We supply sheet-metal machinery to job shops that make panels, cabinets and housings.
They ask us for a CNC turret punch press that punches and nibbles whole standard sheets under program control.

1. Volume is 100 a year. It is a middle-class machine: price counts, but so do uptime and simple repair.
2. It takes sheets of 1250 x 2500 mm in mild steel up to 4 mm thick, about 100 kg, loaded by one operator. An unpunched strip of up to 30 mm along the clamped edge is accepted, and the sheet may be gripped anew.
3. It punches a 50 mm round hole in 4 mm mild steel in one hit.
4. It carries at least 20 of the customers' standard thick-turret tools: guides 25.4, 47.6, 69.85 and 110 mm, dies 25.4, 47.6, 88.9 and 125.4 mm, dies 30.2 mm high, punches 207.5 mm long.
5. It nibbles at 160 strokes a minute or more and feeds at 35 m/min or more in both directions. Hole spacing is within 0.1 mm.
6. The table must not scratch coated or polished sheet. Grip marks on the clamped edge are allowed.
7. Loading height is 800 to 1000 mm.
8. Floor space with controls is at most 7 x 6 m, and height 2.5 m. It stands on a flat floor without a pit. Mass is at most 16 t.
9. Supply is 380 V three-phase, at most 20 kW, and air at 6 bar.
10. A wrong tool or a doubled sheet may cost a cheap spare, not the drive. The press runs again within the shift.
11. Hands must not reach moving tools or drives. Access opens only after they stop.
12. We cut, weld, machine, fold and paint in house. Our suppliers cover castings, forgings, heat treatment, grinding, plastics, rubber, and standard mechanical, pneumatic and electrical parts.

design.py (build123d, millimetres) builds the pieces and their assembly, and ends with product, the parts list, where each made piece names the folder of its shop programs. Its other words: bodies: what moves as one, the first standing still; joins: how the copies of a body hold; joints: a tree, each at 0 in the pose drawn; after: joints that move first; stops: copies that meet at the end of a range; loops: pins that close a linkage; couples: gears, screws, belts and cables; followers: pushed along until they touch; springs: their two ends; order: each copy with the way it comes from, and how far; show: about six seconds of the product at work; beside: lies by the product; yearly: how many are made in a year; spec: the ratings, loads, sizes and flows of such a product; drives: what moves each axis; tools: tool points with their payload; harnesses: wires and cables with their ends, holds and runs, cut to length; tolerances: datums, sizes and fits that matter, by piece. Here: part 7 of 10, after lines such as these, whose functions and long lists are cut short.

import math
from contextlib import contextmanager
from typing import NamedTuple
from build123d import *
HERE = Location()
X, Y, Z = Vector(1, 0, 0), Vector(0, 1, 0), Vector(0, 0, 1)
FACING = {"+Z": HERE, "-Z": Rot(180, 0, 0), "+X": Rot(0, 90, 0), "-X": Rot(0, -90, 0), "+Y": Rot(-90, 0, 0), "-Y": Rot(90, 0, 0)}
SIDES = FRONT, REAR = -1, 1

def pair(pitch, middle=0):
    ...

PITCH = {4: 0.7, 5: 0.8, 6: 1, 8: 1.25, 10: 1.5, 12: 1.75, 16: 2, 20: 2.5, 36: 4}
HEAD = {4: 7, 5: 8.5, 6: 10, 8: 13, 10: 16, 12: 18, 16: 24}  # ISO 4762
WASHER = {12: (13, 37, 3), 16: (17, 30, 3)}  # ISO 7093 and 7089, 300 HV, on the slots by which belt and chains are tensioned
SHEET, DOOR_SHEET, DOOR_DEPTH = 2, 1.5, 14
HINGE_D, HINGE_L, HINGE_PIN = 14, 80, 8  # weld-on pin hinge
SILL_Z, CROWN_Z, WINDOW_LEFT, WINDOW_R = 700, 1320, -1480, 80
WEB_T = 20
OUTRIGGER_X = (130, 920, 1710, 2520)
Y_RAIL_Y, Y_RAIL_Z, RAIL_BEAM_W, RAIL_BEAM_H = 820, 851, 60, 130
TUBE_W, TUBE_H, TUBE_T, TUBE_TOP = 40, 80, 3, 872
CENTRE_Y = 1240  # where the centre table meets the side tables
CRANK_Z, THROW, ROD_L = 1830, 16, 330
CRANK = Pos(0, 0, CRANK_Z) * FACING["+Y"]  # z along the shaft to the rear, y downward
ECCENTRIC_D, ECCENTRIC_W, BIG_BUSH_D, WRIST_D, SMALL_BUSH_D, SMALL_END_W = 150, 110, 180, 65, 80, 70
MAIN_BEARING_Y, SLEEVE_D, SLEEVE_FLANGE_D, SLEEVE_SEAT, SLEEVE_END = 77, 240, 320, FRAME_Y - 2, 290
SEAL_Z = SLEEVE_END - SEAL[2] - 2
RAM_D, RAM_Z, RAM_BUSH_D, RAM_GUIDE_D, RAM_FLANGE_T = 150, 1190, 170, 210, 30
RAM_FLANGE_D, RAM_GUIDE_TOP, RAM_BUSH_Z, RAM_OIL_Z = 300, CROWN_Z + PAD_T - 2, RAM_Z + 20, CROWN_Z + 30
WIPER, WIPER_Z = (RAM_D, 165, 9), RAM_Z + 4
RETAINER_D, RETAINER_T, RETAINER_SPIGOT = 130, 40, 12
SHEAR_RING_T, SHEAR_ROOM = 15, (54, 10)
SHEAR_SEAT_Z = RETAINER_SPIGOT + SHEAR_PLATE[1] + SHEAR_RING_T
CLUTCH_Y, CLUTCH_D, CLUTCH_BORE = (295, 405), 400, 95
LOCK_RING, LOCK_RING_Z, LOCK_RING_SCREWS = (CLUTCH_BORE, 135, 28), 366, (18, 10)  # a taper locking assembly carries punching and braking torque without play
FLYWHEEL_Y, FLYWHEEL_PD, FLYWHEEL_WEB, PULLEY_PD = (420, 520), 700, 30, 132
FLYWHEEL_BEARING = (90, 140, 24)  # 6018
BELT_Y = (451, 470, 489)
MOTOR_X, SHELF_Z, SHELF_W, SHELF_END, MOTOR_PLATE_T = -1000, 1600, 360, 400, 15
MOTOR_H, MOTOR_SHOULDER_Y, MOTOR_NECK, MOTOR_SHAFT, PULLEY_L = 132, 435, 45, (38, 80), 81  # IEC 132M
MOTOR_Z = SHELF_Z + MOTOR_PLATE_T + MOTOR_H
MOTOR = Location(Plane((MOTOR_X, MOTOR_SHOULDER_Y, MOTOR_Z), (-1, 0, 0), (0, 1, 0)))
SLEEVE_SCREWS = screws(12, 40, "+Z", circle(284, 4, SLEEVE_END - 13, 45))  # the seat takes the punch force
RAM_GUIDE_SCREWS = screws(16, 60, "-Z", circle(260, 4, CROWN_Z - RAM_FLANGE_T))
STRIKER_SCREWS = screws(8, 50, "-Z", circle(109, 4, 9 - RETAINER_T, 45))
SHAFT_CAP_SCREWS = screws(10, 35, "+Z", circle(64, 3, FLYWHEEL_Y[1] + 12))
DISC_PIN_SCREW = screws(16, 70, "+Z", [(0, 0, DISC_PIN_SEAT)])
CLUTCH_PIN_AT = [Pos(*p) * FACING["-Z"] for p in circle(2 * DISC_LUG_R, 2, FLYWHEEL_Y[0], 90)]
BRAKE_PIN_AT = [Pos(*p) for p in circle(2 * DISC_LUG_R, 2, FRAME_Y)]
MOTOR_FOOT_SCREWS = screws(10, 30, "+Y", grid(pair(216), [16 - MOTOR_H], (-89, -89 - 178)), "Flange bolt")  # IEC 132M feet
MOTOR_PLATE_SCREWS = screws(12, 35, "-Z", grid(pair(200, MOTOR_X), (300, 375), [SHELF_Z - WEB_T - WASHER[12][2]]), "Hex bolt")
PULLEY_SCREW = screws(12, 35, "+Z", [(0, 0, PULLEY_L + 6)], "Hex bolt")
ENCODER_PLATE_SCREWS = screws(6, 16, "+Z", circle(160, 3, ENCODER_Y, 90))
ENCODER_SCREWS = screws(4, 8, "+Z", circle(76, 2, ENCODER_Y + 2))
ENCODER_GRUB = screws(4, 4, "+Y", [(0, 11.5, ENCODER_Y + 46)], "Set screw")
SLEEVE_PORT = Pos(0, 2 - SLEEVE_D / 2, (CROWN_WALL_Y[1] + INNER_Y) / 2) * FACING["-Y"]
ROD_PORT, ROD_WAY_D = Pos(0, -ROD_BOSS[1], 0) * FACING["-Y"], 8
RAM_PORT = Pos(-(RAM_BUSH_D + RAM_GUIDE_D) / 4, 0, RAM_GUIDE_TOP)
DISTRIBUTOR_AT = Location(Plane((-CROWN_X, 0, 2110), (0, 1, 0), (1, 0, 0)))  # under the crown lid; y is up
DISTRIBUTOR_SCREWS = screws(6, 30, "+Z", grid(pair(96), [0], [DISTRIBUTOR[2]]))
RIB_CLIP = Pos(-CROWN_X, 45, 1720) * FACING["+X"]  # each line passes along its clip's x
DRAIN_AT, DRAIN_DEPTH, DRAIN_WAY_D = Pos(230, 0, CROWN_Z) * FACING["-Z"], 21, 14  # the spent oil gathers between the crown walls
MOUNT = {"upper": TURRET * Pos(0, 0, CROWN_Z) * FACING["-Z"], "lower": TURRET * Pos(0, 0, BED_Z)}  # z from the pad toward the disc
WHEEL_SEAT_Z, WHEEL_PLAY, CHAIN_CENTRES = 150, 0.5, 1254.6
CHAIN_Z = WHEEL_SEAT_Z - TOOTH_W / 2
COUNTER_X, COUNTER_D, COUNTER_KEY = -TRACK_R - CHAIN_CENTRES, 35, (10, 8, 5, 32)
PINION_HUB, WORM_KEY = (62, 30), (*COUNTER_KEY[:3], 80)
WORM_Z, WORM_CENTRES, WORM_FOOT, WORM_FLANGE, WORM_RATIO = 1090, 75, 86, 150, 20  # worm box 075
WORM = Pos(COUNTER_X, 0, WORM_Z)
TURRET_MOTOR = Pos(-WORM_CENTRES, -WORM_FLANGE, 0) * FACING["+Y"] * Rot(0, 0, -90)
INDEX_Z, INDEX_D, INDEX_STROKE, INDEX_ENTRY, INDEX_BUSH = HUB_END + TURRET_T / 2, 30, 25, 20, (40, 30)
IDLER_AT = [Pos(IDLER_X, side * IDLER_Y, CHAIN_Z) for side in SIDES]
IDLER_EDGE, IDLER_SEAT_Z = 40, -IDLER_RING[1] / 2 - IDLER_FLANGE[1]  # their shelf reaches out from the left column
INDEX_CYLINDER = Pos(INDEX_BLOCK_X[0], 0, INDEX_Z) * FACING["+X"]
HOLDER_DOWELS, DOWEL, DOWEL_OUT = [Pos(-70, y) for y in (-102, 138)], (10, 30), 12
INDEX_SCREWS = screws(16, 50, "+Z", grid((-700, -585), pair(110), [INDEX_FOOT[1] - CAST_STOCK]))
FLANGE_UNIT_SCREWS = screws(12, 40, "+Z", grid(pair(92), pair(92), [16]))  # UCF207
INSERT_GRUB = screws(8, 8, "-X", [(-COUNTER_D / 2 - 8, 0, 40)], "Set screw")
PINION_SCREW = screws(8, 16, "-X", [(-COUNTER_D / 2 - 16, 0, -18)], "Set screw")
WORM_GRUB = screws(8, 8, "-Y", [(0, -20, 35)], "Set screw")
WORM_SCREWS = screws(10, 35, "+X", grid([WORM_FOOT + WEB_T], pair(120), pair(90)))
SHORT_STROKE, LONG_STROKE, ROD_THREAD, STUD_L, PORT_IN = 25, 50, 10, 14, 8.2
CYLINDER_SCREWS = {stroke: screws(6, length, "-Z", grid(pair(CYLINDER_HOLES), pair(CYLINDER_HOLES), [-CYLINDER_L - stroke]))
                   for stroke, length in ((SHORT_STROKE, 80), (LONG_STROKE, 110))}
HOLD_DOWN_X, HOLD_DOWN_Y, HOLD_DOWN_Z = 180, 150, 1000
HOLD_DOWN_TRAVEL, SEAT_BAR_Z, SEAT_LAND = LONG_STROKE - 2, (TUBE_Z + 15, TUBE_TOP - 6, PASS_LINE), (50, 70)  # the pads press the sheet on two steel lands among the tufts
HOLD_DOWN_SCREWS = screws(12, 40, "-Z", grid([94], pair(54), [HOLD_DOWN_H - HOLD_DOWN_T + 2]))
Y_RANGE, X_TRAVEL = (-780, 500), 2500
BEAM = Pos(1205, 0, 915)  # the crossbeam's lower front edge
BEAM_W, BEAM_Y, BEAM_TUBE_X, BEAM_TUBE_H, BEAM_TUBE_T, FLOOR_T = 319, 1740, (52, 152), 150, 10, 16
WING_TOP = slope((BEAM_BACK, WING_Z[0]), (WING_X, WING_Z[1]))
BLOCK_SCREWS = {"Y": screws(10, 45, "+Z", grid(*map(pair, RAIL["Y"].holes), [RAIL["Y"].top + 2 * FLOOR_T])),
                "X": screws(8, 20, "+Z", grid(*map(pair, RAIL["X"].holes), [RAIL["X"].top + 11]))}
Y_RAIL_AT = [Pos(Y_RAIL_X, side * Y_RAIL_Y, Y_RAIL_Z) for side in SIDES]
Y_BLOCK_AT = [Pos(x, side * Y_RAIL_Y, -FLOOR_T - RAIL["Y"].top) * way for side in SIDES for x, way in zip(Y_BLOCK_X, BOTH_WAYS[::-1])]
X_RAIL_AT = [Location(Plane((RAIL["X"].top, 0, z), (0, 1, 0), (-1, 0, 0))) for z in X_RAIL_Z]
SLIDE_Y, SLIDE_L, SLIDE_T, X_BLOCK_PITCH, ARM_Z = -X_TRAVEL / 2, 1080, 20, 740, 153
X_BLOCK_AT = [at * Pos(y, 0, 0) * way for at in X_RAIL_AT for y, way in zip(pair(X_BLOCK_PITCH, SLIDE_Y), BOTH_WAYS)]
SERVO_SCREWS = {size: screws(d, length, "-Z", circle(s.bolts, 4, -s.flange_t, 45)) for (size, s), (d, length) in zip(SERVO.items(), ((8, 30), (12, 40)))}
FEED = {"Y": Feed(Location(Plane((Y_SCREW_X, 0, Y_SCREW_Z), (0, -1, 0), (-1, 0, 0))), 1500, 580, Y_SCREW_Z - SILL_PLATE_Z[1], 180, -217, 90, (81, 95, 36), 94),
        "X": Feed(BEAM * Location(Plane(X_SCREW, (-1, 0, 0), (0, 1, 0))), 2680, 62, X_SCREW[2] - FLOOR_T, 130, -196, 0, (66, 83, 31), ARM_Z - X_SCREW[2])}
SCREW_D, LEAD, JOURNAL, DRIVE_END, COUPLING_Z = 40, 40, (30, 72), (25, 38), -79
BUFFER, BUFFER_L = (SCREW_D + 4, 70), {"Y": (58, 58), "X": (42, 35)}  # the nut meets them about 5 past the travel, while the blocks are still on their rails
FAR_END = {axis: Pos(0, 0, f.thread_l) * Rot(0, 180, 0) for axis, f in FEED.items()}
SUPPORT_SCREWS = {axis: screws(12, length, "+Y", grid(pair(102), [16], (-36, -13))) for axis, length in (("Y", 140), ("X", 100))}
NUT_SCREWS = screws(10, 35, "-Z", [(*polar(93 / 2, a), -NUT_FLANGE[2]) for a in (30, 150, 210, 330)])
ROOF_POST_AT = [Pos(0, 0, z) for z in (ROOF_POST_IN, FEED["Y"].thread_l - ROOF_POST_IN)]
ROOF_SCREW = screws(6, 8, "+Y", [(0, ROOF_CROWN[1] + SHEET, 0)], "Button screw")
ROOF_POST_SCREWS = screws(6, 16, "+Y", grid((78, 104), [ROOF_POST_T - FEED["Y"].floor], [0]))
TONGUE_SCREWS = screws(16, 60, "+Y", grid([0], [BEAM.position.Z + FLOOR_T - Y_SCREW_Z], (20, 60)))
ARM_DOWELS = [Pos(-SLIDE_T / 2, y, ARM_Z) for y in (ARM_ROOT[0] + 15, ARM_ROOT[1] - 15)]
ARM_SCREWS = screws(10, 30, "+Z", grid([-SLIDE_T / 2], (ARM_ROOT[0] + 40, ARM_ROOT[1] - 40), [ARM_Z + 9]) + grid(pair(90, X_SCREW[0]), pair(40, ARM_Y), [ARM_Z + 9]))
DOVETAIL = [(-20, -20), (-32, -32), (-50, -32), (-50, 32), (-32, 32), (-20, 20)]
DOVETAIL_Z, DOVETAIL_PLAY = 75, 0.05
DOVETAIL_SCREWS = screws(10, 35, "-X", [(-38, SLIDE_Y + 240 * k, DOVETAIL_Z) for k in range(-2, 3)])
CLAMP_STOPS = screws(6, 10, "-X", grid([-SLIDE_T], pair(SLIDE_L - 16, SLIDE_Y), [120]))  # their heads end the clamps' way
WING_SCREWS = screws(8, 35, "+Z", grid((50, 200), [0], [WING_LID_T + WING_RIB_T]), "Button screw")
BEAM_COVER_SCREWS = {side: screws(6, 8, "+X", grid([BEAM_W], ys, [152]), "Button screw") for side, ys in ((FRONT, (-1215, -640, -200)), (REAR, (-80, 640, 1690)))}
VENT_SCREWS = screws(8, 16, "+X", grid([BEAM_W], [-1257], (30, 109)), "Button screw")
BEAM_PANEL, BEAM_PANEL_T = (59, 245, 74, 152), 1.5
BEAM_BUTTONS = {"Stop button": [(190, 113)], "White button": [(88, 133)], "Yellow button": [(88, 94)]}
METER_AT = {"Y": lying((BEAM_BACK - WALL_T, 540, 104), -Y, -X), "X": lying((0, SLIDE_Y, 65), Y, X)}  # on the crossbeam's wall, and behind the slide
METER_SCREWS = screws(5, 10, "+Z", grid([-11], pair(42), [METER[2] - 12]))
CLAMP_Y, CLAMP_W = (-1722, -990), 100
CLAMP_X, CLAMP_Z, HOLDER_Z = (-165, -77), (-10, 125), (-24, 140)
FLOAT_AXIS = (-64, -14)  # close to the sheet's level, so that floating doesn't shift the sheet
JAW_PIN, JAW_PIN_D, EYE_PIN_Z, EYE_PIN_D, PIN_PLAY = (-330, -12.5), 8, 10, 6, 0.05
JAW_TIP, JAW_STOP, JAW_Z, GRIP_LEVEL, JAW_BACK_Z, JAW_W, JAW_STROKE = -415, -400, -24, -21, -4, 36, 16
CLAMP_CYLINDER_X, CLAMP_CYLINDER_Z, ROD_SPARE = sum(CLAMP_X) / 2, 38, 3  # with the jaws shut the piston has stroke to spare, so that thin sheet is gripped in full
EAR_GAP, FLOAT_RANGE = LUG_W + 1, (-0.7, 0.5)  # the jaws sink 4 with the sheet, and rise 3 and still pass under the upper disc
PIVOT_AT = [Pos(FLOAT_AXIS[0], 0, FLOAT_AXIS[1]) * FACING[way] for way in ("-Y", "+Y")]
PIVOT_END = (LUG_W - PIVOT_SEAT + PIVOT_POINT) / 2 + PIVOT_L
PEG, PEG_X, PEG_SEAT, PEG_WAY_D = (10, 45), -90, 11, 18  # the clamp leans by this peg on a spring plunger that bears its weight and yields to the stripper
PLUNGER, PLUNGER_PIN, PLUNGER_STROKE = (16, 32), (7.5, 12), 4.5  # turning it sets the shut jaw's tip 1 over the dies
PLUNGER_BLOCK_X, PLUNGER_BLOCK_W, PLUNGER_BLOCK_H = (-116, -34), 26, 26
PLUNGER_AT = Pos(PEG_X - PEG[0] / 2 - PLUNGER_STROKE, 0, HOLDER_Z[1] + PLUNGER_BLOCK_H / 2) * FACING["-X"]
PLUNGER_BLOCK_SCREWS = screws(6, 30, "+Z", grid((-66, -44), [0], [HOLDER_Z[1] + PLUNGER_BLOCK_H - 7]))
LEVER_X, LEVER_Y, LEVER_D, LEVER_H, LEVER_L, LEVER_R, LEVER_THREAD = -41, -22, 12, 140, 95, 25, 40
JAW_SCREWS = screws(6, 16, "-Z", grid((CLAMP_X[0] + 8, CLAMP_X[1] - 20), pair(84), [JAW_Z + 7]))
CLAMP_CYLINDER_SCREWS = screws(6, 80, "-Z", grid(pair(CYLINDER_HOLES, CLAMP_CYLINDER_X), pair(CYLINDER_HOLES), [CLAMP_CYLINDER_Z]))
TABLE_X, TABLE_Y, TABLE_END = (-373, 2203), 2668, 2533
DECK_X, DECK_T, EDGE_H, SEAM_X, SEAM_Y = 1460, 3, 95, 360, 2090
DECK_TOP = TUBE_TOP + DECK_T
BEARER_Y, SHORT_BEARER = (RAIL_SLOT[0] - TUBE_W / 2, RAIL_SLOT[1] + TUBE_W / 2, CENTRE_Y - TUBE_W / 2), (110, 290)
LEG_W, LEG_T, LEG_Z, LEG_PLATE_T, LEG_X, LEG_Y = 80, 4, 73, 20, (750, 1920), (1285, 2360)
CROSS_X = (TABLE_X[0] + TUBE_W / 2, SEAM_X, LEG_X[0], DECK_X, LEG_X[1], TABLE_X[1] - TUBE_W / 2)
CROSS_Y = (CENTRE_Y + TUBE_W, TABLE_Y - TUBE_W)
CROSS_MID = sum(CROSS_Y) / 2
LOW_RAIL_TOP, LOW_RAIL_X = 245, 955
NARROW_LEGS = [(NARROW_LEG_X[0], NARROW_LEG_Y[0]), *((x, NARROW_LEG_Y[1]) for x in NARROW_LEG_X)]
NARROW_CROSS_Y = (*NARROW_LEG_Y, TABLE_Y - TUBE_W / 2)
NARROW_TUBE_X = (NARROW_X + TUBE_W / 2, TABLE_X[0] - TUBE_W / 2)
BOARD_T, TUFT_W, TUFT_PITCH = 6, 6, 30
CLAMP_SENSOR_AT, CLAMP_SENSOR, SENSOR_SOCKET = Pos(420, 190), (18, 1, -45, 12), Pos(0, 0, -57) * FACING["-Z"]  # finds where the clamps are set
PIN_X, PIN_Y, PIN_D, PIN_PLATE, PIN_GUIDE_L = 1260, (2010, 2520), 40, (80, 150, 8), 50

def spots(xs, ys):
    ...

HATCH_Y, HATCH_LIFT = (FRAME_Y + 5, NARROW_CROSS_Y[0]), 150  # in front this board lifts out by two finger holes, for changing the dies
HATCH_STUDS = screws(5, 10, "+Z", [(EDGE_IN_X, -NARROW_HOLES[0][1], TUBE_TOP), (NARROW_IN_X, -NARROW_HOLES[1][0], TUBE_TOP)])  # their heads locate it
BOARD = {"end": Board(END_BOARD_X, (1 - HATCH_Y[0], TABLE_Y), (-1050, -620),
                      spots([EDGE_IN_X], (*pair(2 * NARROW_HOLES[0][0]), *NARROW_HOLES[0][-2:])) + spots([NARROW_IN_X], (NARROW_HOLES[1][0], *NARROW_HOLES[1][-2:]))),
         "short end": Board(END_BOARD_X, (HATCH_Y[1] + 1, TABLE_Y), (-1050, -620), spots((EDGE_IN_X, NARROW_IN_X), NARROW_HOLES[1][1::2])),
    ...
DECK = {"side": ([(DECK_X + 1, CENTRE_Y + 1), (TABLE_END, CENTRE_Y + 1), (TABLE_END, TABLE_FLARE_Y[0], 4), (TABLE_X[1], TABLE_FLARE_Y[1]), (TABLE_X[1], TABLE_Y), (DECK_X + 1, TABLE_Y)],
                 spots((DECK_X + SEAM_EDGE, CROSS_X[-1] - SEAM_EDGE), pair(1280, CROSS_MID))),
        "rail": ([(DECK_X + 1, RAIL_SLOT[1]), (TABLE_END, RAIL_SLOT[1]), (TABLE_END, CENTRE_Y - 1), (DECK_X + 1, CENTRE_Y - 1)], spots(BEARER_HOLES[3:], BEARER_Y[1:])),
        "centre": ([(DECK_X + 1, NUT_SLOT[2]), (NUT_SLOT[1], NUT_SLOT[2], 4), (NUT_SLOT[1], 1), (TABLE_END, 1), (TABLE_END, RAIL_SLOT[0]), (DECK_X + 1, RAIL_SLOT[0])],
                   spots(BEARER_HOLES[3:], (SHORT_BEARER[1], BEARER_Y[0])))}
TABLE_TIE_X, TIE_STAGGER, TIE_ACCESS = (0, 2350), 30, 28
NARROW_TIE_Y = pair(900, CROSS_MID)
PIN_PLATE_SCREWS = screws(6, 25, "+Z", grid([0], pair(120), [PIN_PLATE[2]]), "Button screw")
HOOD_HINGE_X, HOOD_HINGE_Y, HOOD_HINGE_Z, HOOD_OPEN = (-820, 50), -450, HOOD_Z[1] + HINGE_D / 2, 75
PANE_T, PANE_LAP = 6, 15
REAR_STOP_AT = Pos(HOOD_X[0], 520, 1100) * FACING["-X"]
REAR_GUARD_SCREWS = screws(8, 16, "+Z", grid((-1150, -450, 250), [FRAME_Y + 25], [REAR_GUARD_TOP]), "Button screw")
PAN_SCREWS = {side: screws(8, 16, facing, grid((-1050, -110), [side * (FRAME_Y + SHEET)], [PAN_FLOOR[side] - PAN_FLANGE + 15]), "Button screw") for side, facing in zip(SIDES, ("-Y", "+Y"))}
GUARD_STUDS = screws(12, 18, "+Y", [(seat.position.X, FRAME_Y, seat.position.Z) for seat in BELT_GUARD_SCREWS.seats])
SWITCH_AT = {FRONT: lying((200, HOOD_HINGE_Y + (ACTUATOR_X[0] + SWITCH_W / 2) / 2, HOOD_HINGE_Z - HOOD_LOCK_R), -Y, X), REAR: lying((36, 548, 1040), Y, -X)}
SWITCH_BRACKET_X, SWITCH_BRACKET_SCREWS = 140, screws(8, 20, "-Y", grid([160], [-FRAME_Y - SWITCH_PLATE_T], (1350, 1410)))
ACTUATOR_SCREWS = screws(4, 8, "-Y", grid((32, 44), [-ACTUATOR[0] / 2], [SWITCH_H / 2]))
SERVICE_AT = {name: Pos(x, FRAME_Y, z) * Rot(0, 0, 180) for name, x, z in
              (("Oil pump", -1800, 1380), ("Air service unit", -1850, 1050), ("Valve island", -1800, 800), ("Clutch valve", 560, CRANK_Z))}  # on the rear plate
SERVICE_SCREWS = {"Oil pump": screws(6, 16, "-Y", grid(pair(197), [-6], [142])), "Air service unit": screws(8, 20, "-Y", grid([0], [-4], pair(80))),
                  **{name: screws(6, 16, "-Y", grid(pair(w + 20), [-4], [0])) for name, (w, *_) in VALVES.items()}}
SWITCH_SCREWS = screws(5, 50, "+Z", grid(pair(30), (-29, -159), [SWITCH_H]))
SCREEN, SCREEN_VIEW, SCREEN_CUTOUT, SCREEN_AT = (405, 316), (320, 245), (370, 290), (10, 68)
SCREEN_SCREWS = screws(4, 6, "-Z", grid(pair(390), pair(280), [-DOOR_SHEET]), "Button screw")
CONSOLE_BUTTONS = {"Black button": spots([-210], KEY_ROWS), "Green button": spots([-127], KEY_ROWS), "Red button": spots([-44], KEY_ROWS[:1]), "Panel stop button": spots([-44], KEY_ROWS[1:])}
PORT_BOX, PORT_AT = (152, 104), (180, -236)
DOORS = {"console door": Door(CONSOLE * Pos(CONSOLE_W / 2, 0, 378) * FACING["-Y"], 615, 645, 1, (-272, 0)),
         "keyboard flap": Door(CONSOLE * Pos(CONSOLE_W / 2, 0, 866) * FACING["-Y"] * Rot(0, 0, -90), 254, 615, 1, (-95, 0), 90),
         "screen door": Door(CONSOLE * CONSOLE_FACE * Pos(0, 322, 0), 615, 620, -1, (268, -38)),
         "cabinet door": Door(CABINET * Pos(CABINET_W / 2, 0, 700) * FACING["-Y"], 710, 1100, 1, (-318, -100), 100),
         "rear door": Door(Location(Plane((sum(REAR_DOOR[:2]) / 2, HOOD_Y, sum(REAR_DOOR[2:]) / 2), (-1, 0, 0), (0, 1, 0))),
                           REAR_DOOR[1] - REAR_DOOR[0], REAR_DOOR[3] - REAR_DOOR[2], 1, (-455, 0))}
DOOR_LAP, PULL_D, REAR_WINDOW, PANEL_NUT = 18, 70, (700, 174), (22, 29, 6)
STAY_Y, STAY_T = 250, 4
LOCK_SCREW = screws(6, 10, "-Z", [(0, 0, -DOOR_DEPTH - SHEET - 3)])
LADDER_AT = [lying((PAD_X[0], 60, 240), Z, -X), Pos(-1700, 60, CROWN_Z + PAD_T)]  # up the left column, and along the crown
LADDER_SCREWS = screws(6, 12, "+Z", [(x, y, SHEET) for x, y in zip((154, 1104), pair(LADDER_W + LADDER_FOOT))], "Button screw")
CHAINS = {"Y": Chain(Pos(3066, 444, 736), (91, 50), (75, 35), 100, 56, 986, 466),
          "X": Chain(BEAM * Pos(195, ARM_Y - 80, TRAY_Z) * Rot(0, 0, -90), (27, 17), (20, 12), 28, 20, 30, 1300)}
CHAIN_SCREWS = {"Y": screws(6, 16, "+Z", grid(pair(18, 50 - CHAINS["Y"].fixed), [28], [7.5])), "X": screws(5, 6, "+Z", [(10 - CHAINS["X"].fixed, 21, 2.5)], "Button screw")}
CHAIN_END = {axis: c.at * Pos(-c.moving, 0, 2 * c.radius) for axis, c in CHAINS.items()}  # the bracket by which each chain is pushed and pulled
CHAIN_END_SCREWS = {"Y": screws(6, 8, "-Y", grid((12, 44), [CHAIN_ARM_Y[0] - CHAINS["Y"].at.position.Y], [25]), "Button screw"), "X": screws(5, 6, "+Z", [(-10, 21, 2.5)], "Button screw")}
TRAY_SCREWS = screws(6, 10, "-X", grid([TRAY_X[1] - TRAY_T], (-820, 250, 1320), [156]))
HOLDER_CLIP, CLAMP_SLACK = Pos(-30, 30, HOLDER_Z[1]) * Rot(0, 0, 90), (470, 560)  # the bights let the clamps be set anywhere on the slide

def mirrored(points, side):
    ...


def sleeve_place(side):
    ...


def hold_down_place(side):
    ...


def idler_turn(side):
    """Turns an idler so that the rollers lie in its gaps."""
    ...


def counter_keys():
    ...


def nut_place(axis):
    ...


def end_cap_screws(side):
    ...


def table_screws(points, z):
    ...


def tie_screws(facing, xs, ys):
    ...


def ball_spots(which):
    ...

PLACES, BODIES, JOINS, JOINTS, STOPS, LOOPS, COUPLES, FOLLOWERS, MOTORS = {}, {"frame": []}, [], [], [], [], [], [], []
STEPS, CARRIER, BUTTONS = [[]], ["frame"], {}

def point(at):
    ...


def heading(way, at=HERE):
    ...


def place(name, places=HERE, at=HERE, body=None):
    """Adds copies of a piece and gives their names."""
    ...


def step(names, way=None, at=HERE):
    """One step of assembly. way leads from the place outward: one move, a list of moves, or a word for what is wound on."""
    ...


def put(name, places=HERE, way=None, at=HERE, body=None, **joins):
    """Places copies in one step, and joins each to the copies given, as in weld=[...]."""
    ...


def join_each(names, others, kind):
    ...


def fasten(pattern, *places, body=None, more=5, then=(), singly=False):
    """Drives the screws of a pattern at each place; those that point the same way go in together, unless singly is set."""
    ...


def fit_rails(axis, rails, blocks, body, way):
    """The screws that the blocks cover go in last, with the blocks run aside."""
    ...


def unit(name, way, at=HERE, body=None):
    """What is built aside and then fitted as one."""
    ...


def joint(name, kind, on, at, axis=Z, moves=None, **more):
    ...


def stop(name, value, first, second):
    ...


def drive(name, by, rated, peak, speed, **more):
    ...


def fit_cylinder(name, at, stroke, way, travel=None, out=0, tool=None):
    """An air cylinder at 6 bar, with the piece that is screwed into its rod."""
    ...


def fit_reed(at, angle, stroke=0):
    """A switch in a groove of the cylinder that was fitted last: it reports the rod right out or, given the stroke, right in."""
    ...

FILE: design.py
def fit_idler(name, at, side, pinion, chain):
    to_window = [Z * (210 if at.position.Z < SILL_Z else 60), Y * side * 500]
    wheel, _ = step(place("Idler sprocket", at * idler_turn(side), body=name) + place("Idler stud", at), to_window, at)
    for piece, under in (("Washer M16", WEB_T), ("Nut M16", WEB_T + WASHER[16][2])):
        put(piece, Pos(0, 0, IDLER_SEAT_Z - under) * FACING["-Z"], [Z * -25, X * 70, Z * 60, *to_window], at)
    joint(name, "hinge", "frame", at)
    COUPLES.append({"follows": name, "drive": "countershaft", "between": [wheel, pinion], "belt": chain})


def fit_turret_drive():
    for which in ("lower", "upper"):
        at = MOUNT[which]
        put("Index bracket", HERE, [Z * (290 if which == "lower" else 8), Y * 800], at)
        fasten(INDEX_SCREWS, at, more=370)
        nose = at * INDEX_CYLINDER * Rot(0, 0, 180 * (which == "lower"))  # the ports look to the rear
        fit_cylinder(f"{which} index pin", nose, INDEX_STROKE, Z * -120, out=INDEX_STROKE, tool="Index pin")
        fasten(CYLINDER_SCREWS[INDEX_STROKE], nose)
        fit_reed(nose, 0)
        fit_reed(nose, -90, INDEX_STROKE)
    ends, pinions = [at * Pos(-CHAIN_CENTRES, 0, 0) for at in MOUNT.values()], []
    with unit("countershaft", X * -800, body="countershaft"):
        put("Countershaft", Pos(COUNTER_X, 0, 0))
        for z, key in counter_keys().items():
            put("Worm key" if key == WORM_KEY else "Countershaft key", Pos(COUNTER_X + COUNTER_D / 2 - key[2], 0, z), X * 10)
        _, wheel, worm = step(place("Worm box", WORM, body="frame") + place("Worm wheel", WORM) + place("Worm", WORM * TURRET_MOTOR, body="turret motor"), Z * 300)
        for at in ends:
            pinions += put("Drive sprocket", Pos(0, 0, CHAIN_Z), Z * -160, at)
            fasten(PINION_SCREW, at * Pos(0, 0, CHAIN_Z))
            step(place("Flange bearing", at, body="frame") + place("Flange bearing insert", at), Z * -50, at)
            fasten(INSERT_GRUB, at)
    fasten(FLANGE_UNIT_SCREWS, *ends, more=25, singly=True)
    fasten(WORM_SCREWS, WORM, more=130)
    motor = step(place("Servo 130", WORM * TURRET_MOTOR) + place("Servo 130 shaft", WORM * TURRET_MOTOR, body="turret motor"), Y * -200)
    fasten(SERVO_SCREWS[130], WORM * TURRET_MOTOR)
    fasten(WORM_GRUB, WORM * TURRET_MOTOR, body="turret motor", more=40)
    for number, (which, pinion) in enumerate(zip(MOUNT, pinions), 1):
        for side, at in zip(SIDES, IDLER_AT):
            fit_idler(f"{which} {'front' if heading(Y * side, MOUNT[which])[1] < 0 else 'rear'} idler", MOUNT[which] * at, side, pinion, f"Roller chain-{number}")
    chains = put("Roller chain", [at * Pos(0, 0, CHAIN_Z) * Rot(0, 0, 180) for at in MOUNT.values()], "wound")
    joint("countershaft", "hinge", "frame", WORM)
    joint("turret motor", "hinge", "frame", WORM * TURRET_MOTOR)
    COUPLES.extend([{"follows": "countershaft", "drive": "upper turret", "between": [pinions[0], "Turret sprocket-1"], "belt": chains[0]},
                    {"follows": "lower turret", "drive": "countershaft", "between": ["Turret sprocket-2", pinions[1]], "belt": chains[1]},
                    {"follows": "turret motor", "drive": "countershaft", "ratio": WORM_RATIO, "between": [worm, wheel], "unit": True}])
    drive("upper turret", motor, 730, 1600, 180)  # 3 kW at 2400 rpm through 80:1 at 77 %; the peak is what the worm box bears


def fit_ram_drive():
    with unit("ram guide", [Z * -62, X * 400, Y * -600]):
        guide = put("Ram guide")
        put("Ram bush", Pos(0, 0, RAM_BUSH_Z), Z * 200, press=guide)
        put("Ram wiper", Pos(0, 0, WIPER_Z), Z * -20, press=guide)
    fasten(RAM_GUIDE_SCREWS, singly=True)
    put("Drain plug", DRAIN_AT, Z * -20)
    put("Oil fitting", RAM_PORT, Z * 900)
    big_end, wrist = CRANK * Pos(0, -THROW, 0), CRANK * Pos(0, ROD_L - THROW, 0)
    with unit("ram and rod", Z * 1100, body="rod"):
        rod = put("Connecting rod", big_end)
        put("Big end bush", Pos(0, 0, -ECCENTRIC_W / 2), Z * 120, big_end, press=rod)
        put("Small end bush", Pos(0, 0, -SMALL_END_W / 2), Z * 100, wrist, press=rod)
        ram = put("Ram", Pos(0, 0, RAM_Z), Z * -140, body="ram")
        put("Wrist pin", HERE, Z * 160, wrist, "ram", press=ram)
        for name, z in (("Shear ring", SHEAR_SEAT_Z - SHEAR_RING_T), ("Shear plate", RETAINER_SPIGOT), ("Striker", 0), ("Striker retainer", 0)):
            put(name, Pos(0, 0, RAM_Z + z), Z * -80, body="ram")  # in service these come out over an empty station
        fasten(STRIKER_SCREWS, Pos(0, 0, RAM_Z), body="ram", more=12, singly=True)
    shaft = put("Eccentric shaft", HERE, Z * 650, CRANK, "crank")
    for at in map(sleeve_place, SIDES):
        seat = at * Pos(0, 0, MAIN_BEARING_Y)  # the bearing goes on warm, pushed by its inner ring; then the sleeve slides over it
        join_each(step(place("Main bearing outer", seat) + place("Main bearing inner", seat, body="crank"), Z * 460, at)[1:], shaft, "press")
        put("Shaft seal", Pos(0, 0, SEAL_Z), Z * 260, at, press=put("Bearing sleeve", HERE, Z * 460, at))
        fasten(SLEEVE_SCREWS, at, more=20)
    put("Oil fitting", big_end * ROD_PORT, Z * 320, body="rod")
    put("Oil riser", [sleeve_place(side) * SLEEVE_PORT for side in SIDES], Z * 320)
    put("Oil distributor", DISTRIBUTOR_AT, Z * 250)
    fasten(DISTRIBUTOR_SCREWS, DISTRIBUTOR_AT, then=[Z * 250])
    put("Line clip", RIB_CLIP, [X * 70, Z * 560])
    front = sleeve_place(FRONT)
    put("Encoder plate", HERE, Z * 70, front)
    step(place("Encoder", front) + place("Encoder hub", front, body="crank"), Z * 60, front)
    fasten(ENCODER_GRUB, front, body="crank", more=25)
    fasten(ENCODER_PLATE_SCREWS, front)
    fasten(ENCODER_SCREWS, front)
    put("Disc pin", BRAKE_PIN_AT, Z * 50, CRANK)
    fasten(DISC_PIN_SCREW, *[CRANK * at for at in BRAKE_PIN_AT], more=25)
    clutch = step(place("Clutch body", CRANK, body="crank") + place("Clutch disc", CRANK, body="flywheel") + place("Brake disc", CRANK), Y * 240)
    put("Locking assembly", Pos(0, 0, LOCK_RING_Z), Z * 170, CRANK, "crank", clamp=shaft + clutch[:1])
    put("Clutch spacer", Pos(0, 0, CLUTCH_Y[1]), Z * 130, CRANK, "crank")
    with unit("flywheel", Y * 120, body="flywheel"):
        wheel, width = put("Flywheel", CRANK), FLYWHEEL_BEARING[2]
        put("Disc pin", CLUTCH_PIN_AT, Z * -20, CRANK)
        fasten(DISC_PIN_SCREW, *[CRANK * at for at in CLUTCH_PIN_AT], more=25)
        put("Flywheel spacer", Pos(0, 0, FLYWHEEL_Y[0] + width), Z * 90, CRANK, "crank")
        for z, side in ((FLYWHEEL_Y[0], FRONT), (FLYWHEEL_Y[1] - width, REAR)):
            seat = CRANK * Pos(0, 0, z)
            join_each(step(place("Flywheel bearing outer", seat) + place("Flywheel bearing inner", seat, body="crank"), Y * side * 30), wheel + shaft, "press")
    put("Shaft cap", CRANK, Y * 20, body="crank")
    fasten(SHAFT_CAP_SCREWS, CRANK, body="crank")
    shaft_end = CRANK * Pos(0, 0, FLYWHEEL_Y[1] - 1)
    step(place("Union rotor", shaft_end, body="crank") + place("Union housing", shaft_end), Y * 40)
    for name, at in SERVICE_AT.items():
        put(name, at, Y * 50)
        fasten(SERVICE_SCREWS[name], at, more=130)
    with unit("main motor", Y * 500):
        put("Motor plate")
        motor = step(place("Main motor", MOTOR) + place("Main motor shaft", MOTOR, body="main motor"), Z * 50)
        fasten(MOTOR_FOOT_SCREWS, MOTOR, more=1)
        pulley = put("Motor pulley", MOTOR, Y * 90, body="main motor")
        put("Pulley washer", MOTOR * Pos(0, 0, PULLEY_L), Y * 10, body="main motor")
        fasten(PULLEY_SCREW, MOTOR, body="main motor")
    put("Washer M12", [seat * FACING["-Z"] for seat in MOTOR_PLATE_SCREWS.seats], Z * -10)
    fasten(MOTOR_PLATE_SCREWS)
    toward_motor = Rot(0, 0, math.degrees(math.atan2(CRANK_Z - MOTOR_Z, MOTOR_X)))
    belt = put("V belt", Pos(0, 0, BELT_Y[1]) * toward_motor, "wound", CRANK)
    joint("crank", "hinge", "frame", CRANK)
    joint("rod", "hinge", "crank", big_end)
    joint("ram", "slide", "frame", Pos(0, 0, CROWN_Z), range=[-2 * THROW, 0])
    joint("flywheel", "hinge", "frame", CRANK * Pos(0, 0, BELT_Y[1]))
    joint("main motor", "hinge", "frame", MOTOR)
    LOOPS.append({"between": ["rod", "ram"], "at": point(wrist), "axis": list(Y)})
    COUPLES.extend([{"follows": "flywheel", "drive": "crank", "ratio": 1, "between": [clutch[1], clutch[0]], "friction": True},
                    {"follows": "main motor", "drive": "flywheel", "between": pulley + wheel, "belt": belt[0]}])
    drive("crank", motor, 275, 550, 1086, brake=True)


def fit_feed_screw(axis, name, carrier, carried, way):
    f, rotor, nut_at = FEED[axis], f"{axis.lower()} screw", nut_place(axis)
    flange, ends = f.at * Pos(0, 0, f.motor_z) * Rot(0, 0, f.plugs), (f.at, f.at * FAR_END[axis])
    put(f"{axis} support riser", HERE, Y * 250, ends[1], carrier)
    with unit(f"{axis} feed", way, body=carrier):
        screw, nut = step(place(f"{axis} ball screw", f.at, body=rotor) + place(f"{axis} ball nut", nut_at, body=carried))
        put(f"{axis} nut housing", HERE, Z * (f.thread_l + 100), nut_at, carried)
        fasten(NUT_SCREWS, nut_at, body=carried)
        if axis == "Y":
            put("Screw roof", HERE, Z * f.thread_l, f.at)
        for at, length in zip(ends, BUFFER_L[axis]):
            buffer = put(f"Screw buffer {length}", Pos(0, 0, -2), Z * -180, at)
            support = step(place("Screw support", at) + place("Screw support inner", at, body=rotor), Z * -120, at)
            join_each(buffer, support[:1], "glue")
        put("Lock nut", Pos(0, 0, -JOURNAL[1]), Z * -60, f.at, rotor)
        coupling = put(f"{axis} coupling", Pos(0, 0, COUPLING_Z) * Rot(0, 0, f.plugs), Z * -40, f.at, rotor, clamp=[screw])
        put(f"{axis} motor bracket", HERE, Y * -220, f.at)
        motor = step(place(f"Servo {f.motor}", flange) + place(f"Servo {f.motor} shaft", flange, body=rotor), Z * -90, flange)
        join_each(coupling, motor[1:], "clamp")
        fasten(SERVO_SCREWS[f.motor], flange)
    fasten(SUPPORT_SCREWS[axis], *ends, body=carrier, more=140)
    put("Lock nut", Pos(0, 0, -JOURNAL[1]), [Z * -20, Y * 200], ends[1], rotor)
    joint(rotor, "hinge", carrier, f.at)
    COUPLES.append({"follows": rotor, "drive": name, "ratio": 360 / LEAD * (1 if axis == "Y" else -1), "between": [screw, nut], "unit": True})
    drive(name, motor, *{"Y": (3900, 9900), "X": (2000, 6000)}[axis], 667)


def fit_clamp(number):
    name, jaw, ram, seat, lock = f"clamp {number}", f"jaw {number}", f"clamp {number} rod", f"clamp {number} holder", f"clamp {number} lever"
    y, other, outward, plunger = CLAMP_Y[number - 1], 3 - number, SIDES[number - 1], f"clamp {number} plunger"
    at = BEAM * Pos(0, y, 0)
    pin = lambda x, z: at * Pos(x, 0, z) * FACING["+Y"]
    with unit(name, Y * (SLIDE_Y + outward * (SLIDE_L + CLAMP_W + 10) / 2 - y), body=seat):
        holder = put("Clamp holder", at)
        with unit(f"{name} body", X * -100, body=name):
            body = put("Clamp body", at)
            peg = put("Float peg", Pos(PEG_X, 0, CLAMP_Z[1] - PEG_SEAT + PEG[1] / 2), Z * 30, at, press=body)
            eye = fit_cylinder(ram, at * Pos(CLAMP_CYLINDER_X, 0, CLAMP_CYLINDER_Z) * FACING["-Z"], SHORT_STROKE, Z * 130, JAW_STROKE, ROD_SPARE, "Rod eye")
            STEPS[-1][-2]["steps"].append({"put": (cross := place("Eye pin", pin(CLAMP_CYLINDER_X, EYE_PIN_Z), body=ram)), "from": list(Y), "travel": 60})
            join_each(cross, eye, "press")
            fasten(CLAMP_CYLINDER_SCREWS, at, more=50)
            put("Upper jaw", at, X * -80, body=jaw)
            lower = put("Lower jaw", at, Z * -40)
            fasten(JAW_SCREWS, at, more=10)
            put("Jaw pin", pin(*JAW_PIN), Y * 80, press=lower)
        pivots = [put("Pivot screw", Pos(0, 0, PIVOT_END), Z * 30, at * end)[0] for end in PIVOT_AT]
        for end in PIVOT_AT:
            put("Nut M10", Pos(0, 0, CLAMP_W / 2), Z * 15, at * end)
        put("Plunger block", at, Z * 40)
        fasten(PLUNGER_BLOCK_SCREWS, at, more=10)
        _, nose = step(place("Spring plunger", PLUNGER_AT, at) + place("Spring plunger pin", PLUNGER_AT * Pos(0, 0, PLUNGER_PIN[1] / 2 - PLUNGER_STROKE), at, plunger), X * -40)
        put("Nut M16", Pos(PLUNGER_BLOCK_X[0], 0, PLUNGER_AT.position.Z) * FACING["-X"], X * -20, at)
        put("Hose clip", HOLDER_CLIP, Z * 20, at)
    tip = at * Pos(LEVER_X, LEVER_Y, DOVETAIL_Z + DOVETAIL[3][1])
    lever = put("Clamp lever", tip, Z * 40, body=lock)
    head = fasten(CLAMP_STOPS._replace(seats=[CLAMP_STOPS.seats[number - 1]]), BEAM, body="slide")
    ends = {CLAMP_STOPS.seats[number - 1].position.Y - outward * (HEAD[CLAMP_STOPS.d] + CLAMP_W) / 2 - y: (holder[0], head[0]),
            CLAMP_Y[other - 1] + outward * 2 * PIVOT_END - y: (pivots[other - 1], f"Pivot screw-{other + 1}")}
    joint(seat, "slide", "slide", at * Pos(LEVER_X, 0, DOVETAIL_Z), Y, range=sorted(ends), after={lock: 90}, holds_by=[lever[0], "Dovetail bar-1"])
    for value, between in ends.items():
        stop(seat, value, *between)
    joint(lock, "screw", seat, tip, pitch=PITCH[LEVER_D], range=[0, 90])
    stop(lock, 0, lever[0], "Dovetail bar-1")
    joint(name, "hinge", seat, pin(*FLOAT_AXIS), range=list(FLOAT_RANGE), holds_by=[nose, peg[0]])
    stop(name, FLOAT_RANGE[0], lower[0], holder[0])
    stop(name, FLOAT_RANGE[1], body[0], holder[0])
    joint(plunger, "slide", seat, at * PLUNGER_AT, range=[0, PLUNGER_STROKE])
    FOLLOWERS.append({"joint": plunger, "between": [nose, peg[0]], "toward": -1})
    stop(ram, JAW_STROKE, eye[0], lower[0])
    joint(jaw, "hinge", name, pin(*JAW_PIN))
    LOOPS.append({"between": [jaw, ram], "type": "slot", "at": point(pin(CLAMP_CYLINDER_X, EYE_PIN_Z)), "axis": list(Y), "along": list(X)})


def fit_oil_meter(axis):
    at = BEAM * METER_AT[axis]
    with unit(f"{axis} oil distributor", Z * 30, at):  # takes its feed line on the bench
        put(f"{axis} oil distributor", at)
    fasten(METER_SCREWS, at)


def fit_carriage():
    fit_rails("Y", Y_RAIL_AT, Y_BLOCK_AT, "crossbeam", Z * 60)
    joint("y axis", "slide", "frame", BEAM * Y_BLOCK_AT[1], X, "crossbeam", range=list(Y_RANGE))
    joint("x axis", "slide", "crossbeam", BEAM * X_BLOCK_AT[0], X, "slide", range=[0, X_TRAVEL])
    fit_feed_screw("Y", "y axis", "frame", "crossbeam", [Z * 50, X * -200, Z * 220, Y * -1500])
    posts = [FEED["Y"].at * at for at in ROOF_POST_AT]
    put("Roof post", posts, [Y * -60, Z * 220, Y * -1500])
    fasten(ROOF_POST_SCREWS, *posts, more=250)
    fasten(ROOF_SCREW, *posts, more=60)
    for side in SIDES:
        lay_top(side, ("centre",), ("centre", "rail"), [Z * 80, Y * side * 1400])
    put("Clamp sensor", Pos(0, 0, TUBE_TOP) * CLAMP_SENSOR_AT, [Z * -105, Y * 450, Z * -400, Y * 700])
    with unit("crossbeam", [Z * 55, Y * -3100], body="crossbeam"):
        floor = put("Beam floor", BEAM)
        put("Block pad", [Pos(0, *tuple(at.position)[1:]) for at in Y_BLOCK_AT[::2]], Z * -20, BEAM, weld=floor)
        beam = put("Beam tube", BEAM, X * -50, weld=floor)
        put("Rail pad", X_RAIL_AT, X * -20, BEAM, weld=beam)
        put("Nut pad", BEAM, Z * -20, weld=floor + beam)
        wall = put("Beam wall", BEAM, Z * 150, weld=floor)
        wings = [BEAM * Pos(0, side * Y_RAIL_Y, 0) for side in SIDES]
        put("Wing web", wings, Z * 160, weld=floor + wall)
        put("Wing wall", wings, Z * 160, weld=floor)
        put("Strain relief", BEAM, Z * 100, clamp=put("Chain arm", BEAM, Z * 160, weld=floor))
        fit_rails("X", [BEAM * at for at in X_RAIL_AT], X_BLOCK_AT, "slide", X * -20)
        fit_oil_meter("Y")
        with unit("slide", X * -20, body="slide"):
            put("Slide", BEAM)
            fit_oil_meter("X")
        fasten(BLOCK_SCREWS["X"], *[BEAM * at for at in X_BLOCK_AT], body="slide", more=12)
        put("Dovetail bar", BEAM, X * -20, body="slide")
        fasten(DOVETAIL_SCREWS, BEAM, body="slide", more=15)
    CARRIER.append("crossbeam")
    fasten(BLOCK_SCREWS["Y"], *[BEAM * at for at in Y_BLOCK_AT])
    fasten(TONGUE_SCREWS, nut_place("Y"), more=140)
    tops = [at * WING_TOP for at in wings]
    put("Wing lid", tops, Z * 50)
    put("Wing rib", tops, Z * 50)
    fasten(WING_SCREWS, *tops, more=15)
    CARRIER.pop()

def close_crossbeam():
    """The X feed goes in over the cables that lie on the crossbeam's floor."""
    CARRIER.append("crossbeam")
    fit_feed_screw("X", "x axis", "crossbeam", "slide", [Z * 160, Y * -3500])
    put("Dowel", ARM_DOWELS, Z * 30, BEAM * Pos(0, 0, -DOWEL[1] / 2), "slide", press=["Slide-1"])
    with unit("nut arm", Z * 30, body="slide"):
        put("Chain driver", BEAM, Z * 20, weld=put("Nut arm", BEAM))
    fasten(ARM_SCREWS, BEAM, body="slide", more=15)
    put("Chain tray", BEAM, [Z * 26, X * 200, Y * -3400])
    fasten(TRAY_SCREWS, BEAM)
    put("Hose chain", HERE, [Z * 0.2, Y * 200, X * 3000], CHAINS["X"].at)
    fasten(CHAIN_SCREWS["X"], CHAINS["X"].at, more=20)
    put("Hose chain end", HERE, Z * 30, CHAIN_END["X"], "slide")
    fasten(CHAIN_END_SCREWS["X"], CHAIN_END["X"], body="slide", more=20)
    for side, word in zip(SIDES, ("Front", "Rear")):
        with unit(f"{word.lower()} beam cover", [Y * side * 60, Z * 40, Y * side * 1900]):
            put(f"{word} end cap", BEAM, Y * side * 200, weld=put(f"{word} beam cover", BEAM))
            if side == FRONT:
                put("Button plate", BEAM * Pos(0, -BEAM_Y, 0), Y * -10)
                fit_buttons("beam", BEAM_BUTTONS, BEAM * Pos(0, -BEAM_Y - BEAM_PANEL_T, 0) * FACING["-Y"], SHEET + BEAM_PANEL_T)
        fasten(BEAM_COVER_SCREWS[side], BEAM, then=[Z * 60])
        fasten(end_cap_screws(side), BEAM)
    put("Vent panel", BEAM, X * 30)
    fasten(VENT_SCREWS, BEAM)
    CARRIER.pop()


def fit_buttons(panel, buttons, face, panel_t, nut_way=Z * -45):
    BUTTONS[panel] = [copy for name, row in buttons.items() for copy in put(name, [Pos(*p) for p in row], Z * 50, face)]
    put("Panel nut", [Pos(*p, -panel_t - PANEL_NUT[2]) for p in sum(buttons.values(), [])], nut_way, face)


def flipped(side, z):
    """Place of a flat piece drawn for the rear side; turned over, it serves the front."""
    return Pos(0, 0, z) * Rot(90 - 90 * side, 0, 0)


def lay_top(side, boards, decks, way):
    for which in boards:
        board = put(f"{'Front' if side == FRONT else 'Rear'} {which} brush", Pos(0, 0, TUBE_TOP), way)
        fasten(table_screws(mirrored(BOARD[which].screws, side), TUBE_TOP + BOARD_T), more=20, singly=which == "end")
        put("Ball transfer", [Pos(x, y, TUBE_TOP + BOARD_T) for x, y in mirrored(ball_spots(which), side)], Z * 35, press=board)
    for which in decks:
        put(f"{which.title()} deck", flipped(side, TUBE_TOP + DECK_T / 2), way)
        fasten(table_screws(mirrored(DECK[which][1], side), DECK_TOP))


def weld_centre_table():
    for k, side in enumerate(SIDES):
        outriggers = [f"Outrigger-{len(OUTRIGGER_X) * k + n + 1}" for n in range(len(OUTRIGGER_X))]
        bearers = put("Long bearer", [Pos(0, side * y, TUBE_TOP) for y in BEARER_Y], Z * 100, weld=outriggers)
        bearers += put("Short bearer", Pos(0, side * SHORT_BEARER[1], TUBE_TOP), Z * 100, weld=outriggers)
        put("Apron", Pos(TABLE_END + SHEET / 2, 0, 0) * Rot(0, 0, 90 - 90 * side), Y * side * 1100, weld=bearers)
    put("Seat bar", Pos(HOLD_DOWN_X, 0), Z * 100, weld=["Short bearer-1", "Short bearer-2"])


def fit_legs(points, side, tubes):
    row = [Pos(x, side * y, 0) for x, y in points]
    legs = put("Leg", row, Z * -50)
    join_each(legs, tubes, "weld")
    join_each(put("Leg plate", row, Z * -20), legs, "weld")
    return row, legs


def tie(pattern):
    fasten(pattern, more=TUBE_W)
    put("Nut M10", [seat * Pos(0, 0, -2 * TUBE_T) * FACING["-Z"] for seat in pattern.seats], Vector(heading(Z * -50, pattern.seats[0])))


def fit_side_table(side):
    word = "front" if side == FRONT else "rear"
    along, across = (lambda y, z=TUBE_TOP: Pos(0, side * y, z)), (lambda x, y=0, z=TUBE_TOP: Pos(x, side * y, z) * Rot(0, 0, 90 * side))
    put(f"{word.title()} pan", HERE, [Y * side * 10, Z * -100, Y * side * 1100])
    fasten(PAN_SCREWS[side])
    with unit(f"{word} table", Y * side * 700):
        ends = put("Inner tube", along(CROSS_Y[0] - TUBE_W / 2))
        cross = put("Cross tube", [across(x, CROSS_MID) for x in CROSS_X], Z * 100, weld=ends)
        outer = put("Outer tube", along(CROSS_Y[1] + TUBE_W / 2), Z * 100, weld=cross)
        if side == FRONT:
            put("Pin seat", Pos(0, 0, TUBE_TOP), Z * 100, weld=[cross[CROSS_X.index(DECK_X)]])
        row, legs = fit_legs(spots(LEG_X, LEG_Y), side, [cross[CROSS_X.index(x)] for x, _ in spots(LEG_X, LEG_Y)])
        rails = [put("Long rail", along(y, LOW_RAIL_TOP), Z * -200, weld=legs[k::2])[0] for k, y in enumerate(LEG_Y)]
        put("End rail", across(LEG_X[1], 0, LOW_RAIL_TOP), Z * -200, weld=legs[2:])
        put("Middle rail", across(LOW_RAIL_X, 0, LOW_RAIL_TOP), Z * -200, weld=rails)
        put("Long edging", flipped(side, DECK_TOP - EDGE_H / 2), Y * side * 20, weld=outer)
        put("End edging", flipped(side, DECK_TOP - EDGE_H / 2), Z * 100, weld=ends + cross[-1:])
        put("Levelling foot", row, Z * -70)
    tie(tie_screws("+Y" if side == REAR else "-Y", [x + side * TIE_STAGGER for x in TABLE_TIE_X], [side * (CENTRE_Y + TUBE_T)]))
    with unit(f"{word} narrow table", Y * side * 2200):
        tubes = put("Edge tube", across(NARROW_TUBE_X[0]))
        cross = put("Narrow cross tube", [along(y) for y in NARROW_CROSS_Y], Z * 100, weld=tubes)
        put("Narrow tube", across(NARROW_TUBE_X[1]), Z * 100, weld=cross)
        row, _ = fit_legs(NARROW_LEGS, side, [cross[NARROW_CROSS_Y.index(y)] for _, y in NARROW_LEGS])
        put("Narrow edging", flipped(side, DECK_TOP - EDGE_H / 2), Z * 100, weld=tubes)
        put("Levelling foot", row, Z * -70)
    tie(tie_screws("-X", [TABLE_X[0] - TUBE_T], [side * y + TIE_STAGGER for y in NARROW_TIE_Y]))
    lay_top(side, ("short end" if side == FRONT else "end",), (), [Z * 8, X * -50, Y * side * 2200])
    lay_top(side, ("left", "middle", "outer"), ("side",), [Z * 8, Y * side * 2200])
    if side == FRONT:
        fasten(HATCH_STUDS, more=25)
        hatch = put("Front hatch brush", Pos(0, 0, TUBE_TOP), Z * HATCH_LIFT, body="die hatch")
        joint("die hatch", "slide", "frame", HATCH_STUDS.seats[0], range=[0, HATCH_LIFT], after={"hood": HOOD_OPEN}, lifts_off=True)
        stop("die hatch", 0, hatch[0], tubes[0])


def fit_sheet_stops():
    for number, y in enumerate(PIN_Y, 1):
        at = Pos(PIN_X, -y, TUBE_TOP + BOARD_T)
        nose = at * Pos(0, 0, -PIN_GUIDE_L) * Rot(0, 0, 90)
        with unit(f"locating pin {number}", Z * 150):
            put("Pin plate", at)
            fit_cylinder(f"locating pin {number}", nose, SHORT_STROKE, Z * -70, tool="Locating pin")
            fasten(CYLINDER_SCREWS[SHORT_STROKE], at * Pos(0, 0, -PIN_GUIDE_L))
        fasten(PIN_PLATE_SCREWS, at)
        fit_reed(nose, 90, SHORT_STROKE)
    for number, side in enumerate(SIDES, 1):
        at = hold_down_place(side)
        nose = at * FACING["-Z"] * Rot(0, 0, 90 - 90 * side)
        with unit(f"hold-down {number}", [Z * -5, X * 200, Y * side * 400]):
            put("Hold down bracket", at)
            pad = fit_cylinder(f"hold-down {number}", nose, LONG_STROKE, Z * -75, HOLD_DOWN_TRAVEL, tool="Hold down pad")
            fasten(CYLINDER_SCREWS[LONG_STROKE], at * FACING["-Z"])
            fit_reed(nose, 90 * side, LONG_STROKE)
        fasten(HOLD_DOWN_SCREWS, at)
        stop(f"hold-down {number}", HOLD_DOWN_TRAVEL, pad[0], "Seat bar-1")


def fit_hinges(places, out, across, fixed, leaf, body, flush=False):
    """out points away from the wall, across from the hinges to the leaf; a flush leaf lies in the wall's plane."""
    for at in places:
        pin, socket = (Location(Plane(at.position, heel, heading(Z, at))) for heel in (-out - across, across - out if flush else across + out))
        join_each(step(place("Hinge pin half", pin) + place("Hinge socket half", socket, body=body), out * 30), fixed + leaf, "weld")


def fit_door(name, wall):
    door, lock = DOORS[name], f"{name} lock"
    face = door.at * Pos(0, 0, DOOR_DEPTH)
    pivot = door.at * Pos(door.hinge * (door.w + HINGE_D) / 2, 0, HINGE_D / 2)
    axis, barrel = pivot * FACING["+Y"], face * Pos(*door.lock) * Rot(0, 0, 90 + 90 * door.hinge)
    with unit(name, [X * door.hinge * 16, Z * 120], door.at, name):
        leaf = put(name.capitalize(), door.at)
        if name != "rear door":
            put(f"{name.capitalize()} seal", HERE, Z * -20, door.at, glue=leaf)
        if name == "screen door":
            put("Screen", Pos(*SCREEN_AT), Z * 120, face)
            fasten(SCREEN_SCREWS, face * Pos(*SCREEN_AT), more=60)
            put("Port box", Pos(*PORT_AT), Z * 40, face, clamp=leaf)
            fit_buttons("console", CONSOLE_BUTTONS, face, DOOR_SHEET)
        elif name == "keyboard flap":
            put("Flush pull", HERE, Z * 20, face, clamp=leaf)
            put("Keyboard", HERE, Z * -30, door.at, glue=leaf)
        elif name == "rear door":
            put("Door lug", SWITCH_AT[REAR], Y * -30, weld=leaf)
            put("Rear pane", Pos(0, 0, -DOOR_SHEET - PANE_T), Z * -20, face, glue=leaf)
        kind = "Key lock" if name in ("screen door", "keyboard flap", "cabinet door") else "Handle lock"
        step(place(f"{kind} housing", barrel) + place(kind, barrel, body=lock), Z * 25, barrel)
        put("Panel nut", Pos(0, 0, -DOOR_SHEET - PANEL_NUT[2]), Z * -20, barrel)
        tongue = put("Lock tongue", HERE, Z * -10, barrel, lock)
        fasten(LOCK_SCREW, barrel, body=lock)
    fit_hinges([axis * Pos(0, 0, z) for z in pair(door.h - 2 * HINGE_L)], Vector(heading(Z, door.at)), Vector(heading(X * -door.hinge, door.at)), wall, leaf, name)
    if name == "rear door":
        under_wall = [X * -60, Y * -30, Z * -120, Y * 300]
        put("Switch actuator", SWITCH_AT[REAR], [Y * 30, *under_wall], body=name)
        fasten(ACTUATOR_SCREWS, SWITCH_AT[REAR], body=name, then=under_wall)
    if name == "keyboard flap":
        stop(name, door.swing, put("Flap stay", Pos(0, STAY_Y), [Z * -20, X * 300], pivot, name, weld=leaf)[0], wall[0])
    joint(name, "hinge", "frame", axis, Z * door.hinge, range=[0, door.swing], after={lock: 90}, holds_by="hand")
    stop(name, 0, leaf[0], wall[0])
    joint(lock, "hinge", name, barrel, range=[0, 90], holds_by=[tongue[0], wall[0]])


def fit_before_wiring():
    put("Cable ladder", HERE, [Z * 10, Y * -60, Z * 320, Y * -400], LADDER_AT[0])
    fasten(LADDER_SCREWS, LADDER_AT[0], singly=True)
    put("Drag chain", HERE, [Z * 20, X * 900], CHAINS["Y"].at)
    fasten(CHAIN_SCREWS["Y"], CHAINS["Y"].at)
    put("Drag chain end", HERE, Z * 80, CHAIN_END["Y"], "crossbeam")
    fasten(CHAIN_END_SCREWS["Y"], CHAIN_END["Y"], body="crossbeam")
    with unit("rear guard", Y * 400):
        wall = put("Rear guard wall", HERE, Y * 20, weld=put("Rear guard"))
        put("Switch pad", SWITCH_AT[REAR], Y * -400, weld=wall)
        put("Door switch", SWITCH_AT[REAR], Y * -400)
        fasten(SWITCH_SCREWS, SWITCH_AT[REAR])
        fit_buttons("rear", {"Stop button": [(0, 0)]}, REAR_STOP_AT, SHEET)
    fasten(REAR_GUARD_SCREWS)
    put("Switch bracket", HERE, Y * -100)
    fasten(SWITCH_BRACKET_SCREWS)
    put("Door switch", SWITCH_AT[FRONT], Y * -100)
    fasten(SWITCH_SCREWS, SWITCH_AT[FRONT])
    put("Guard post", GUARD_STUDS.seats, Y * 400)
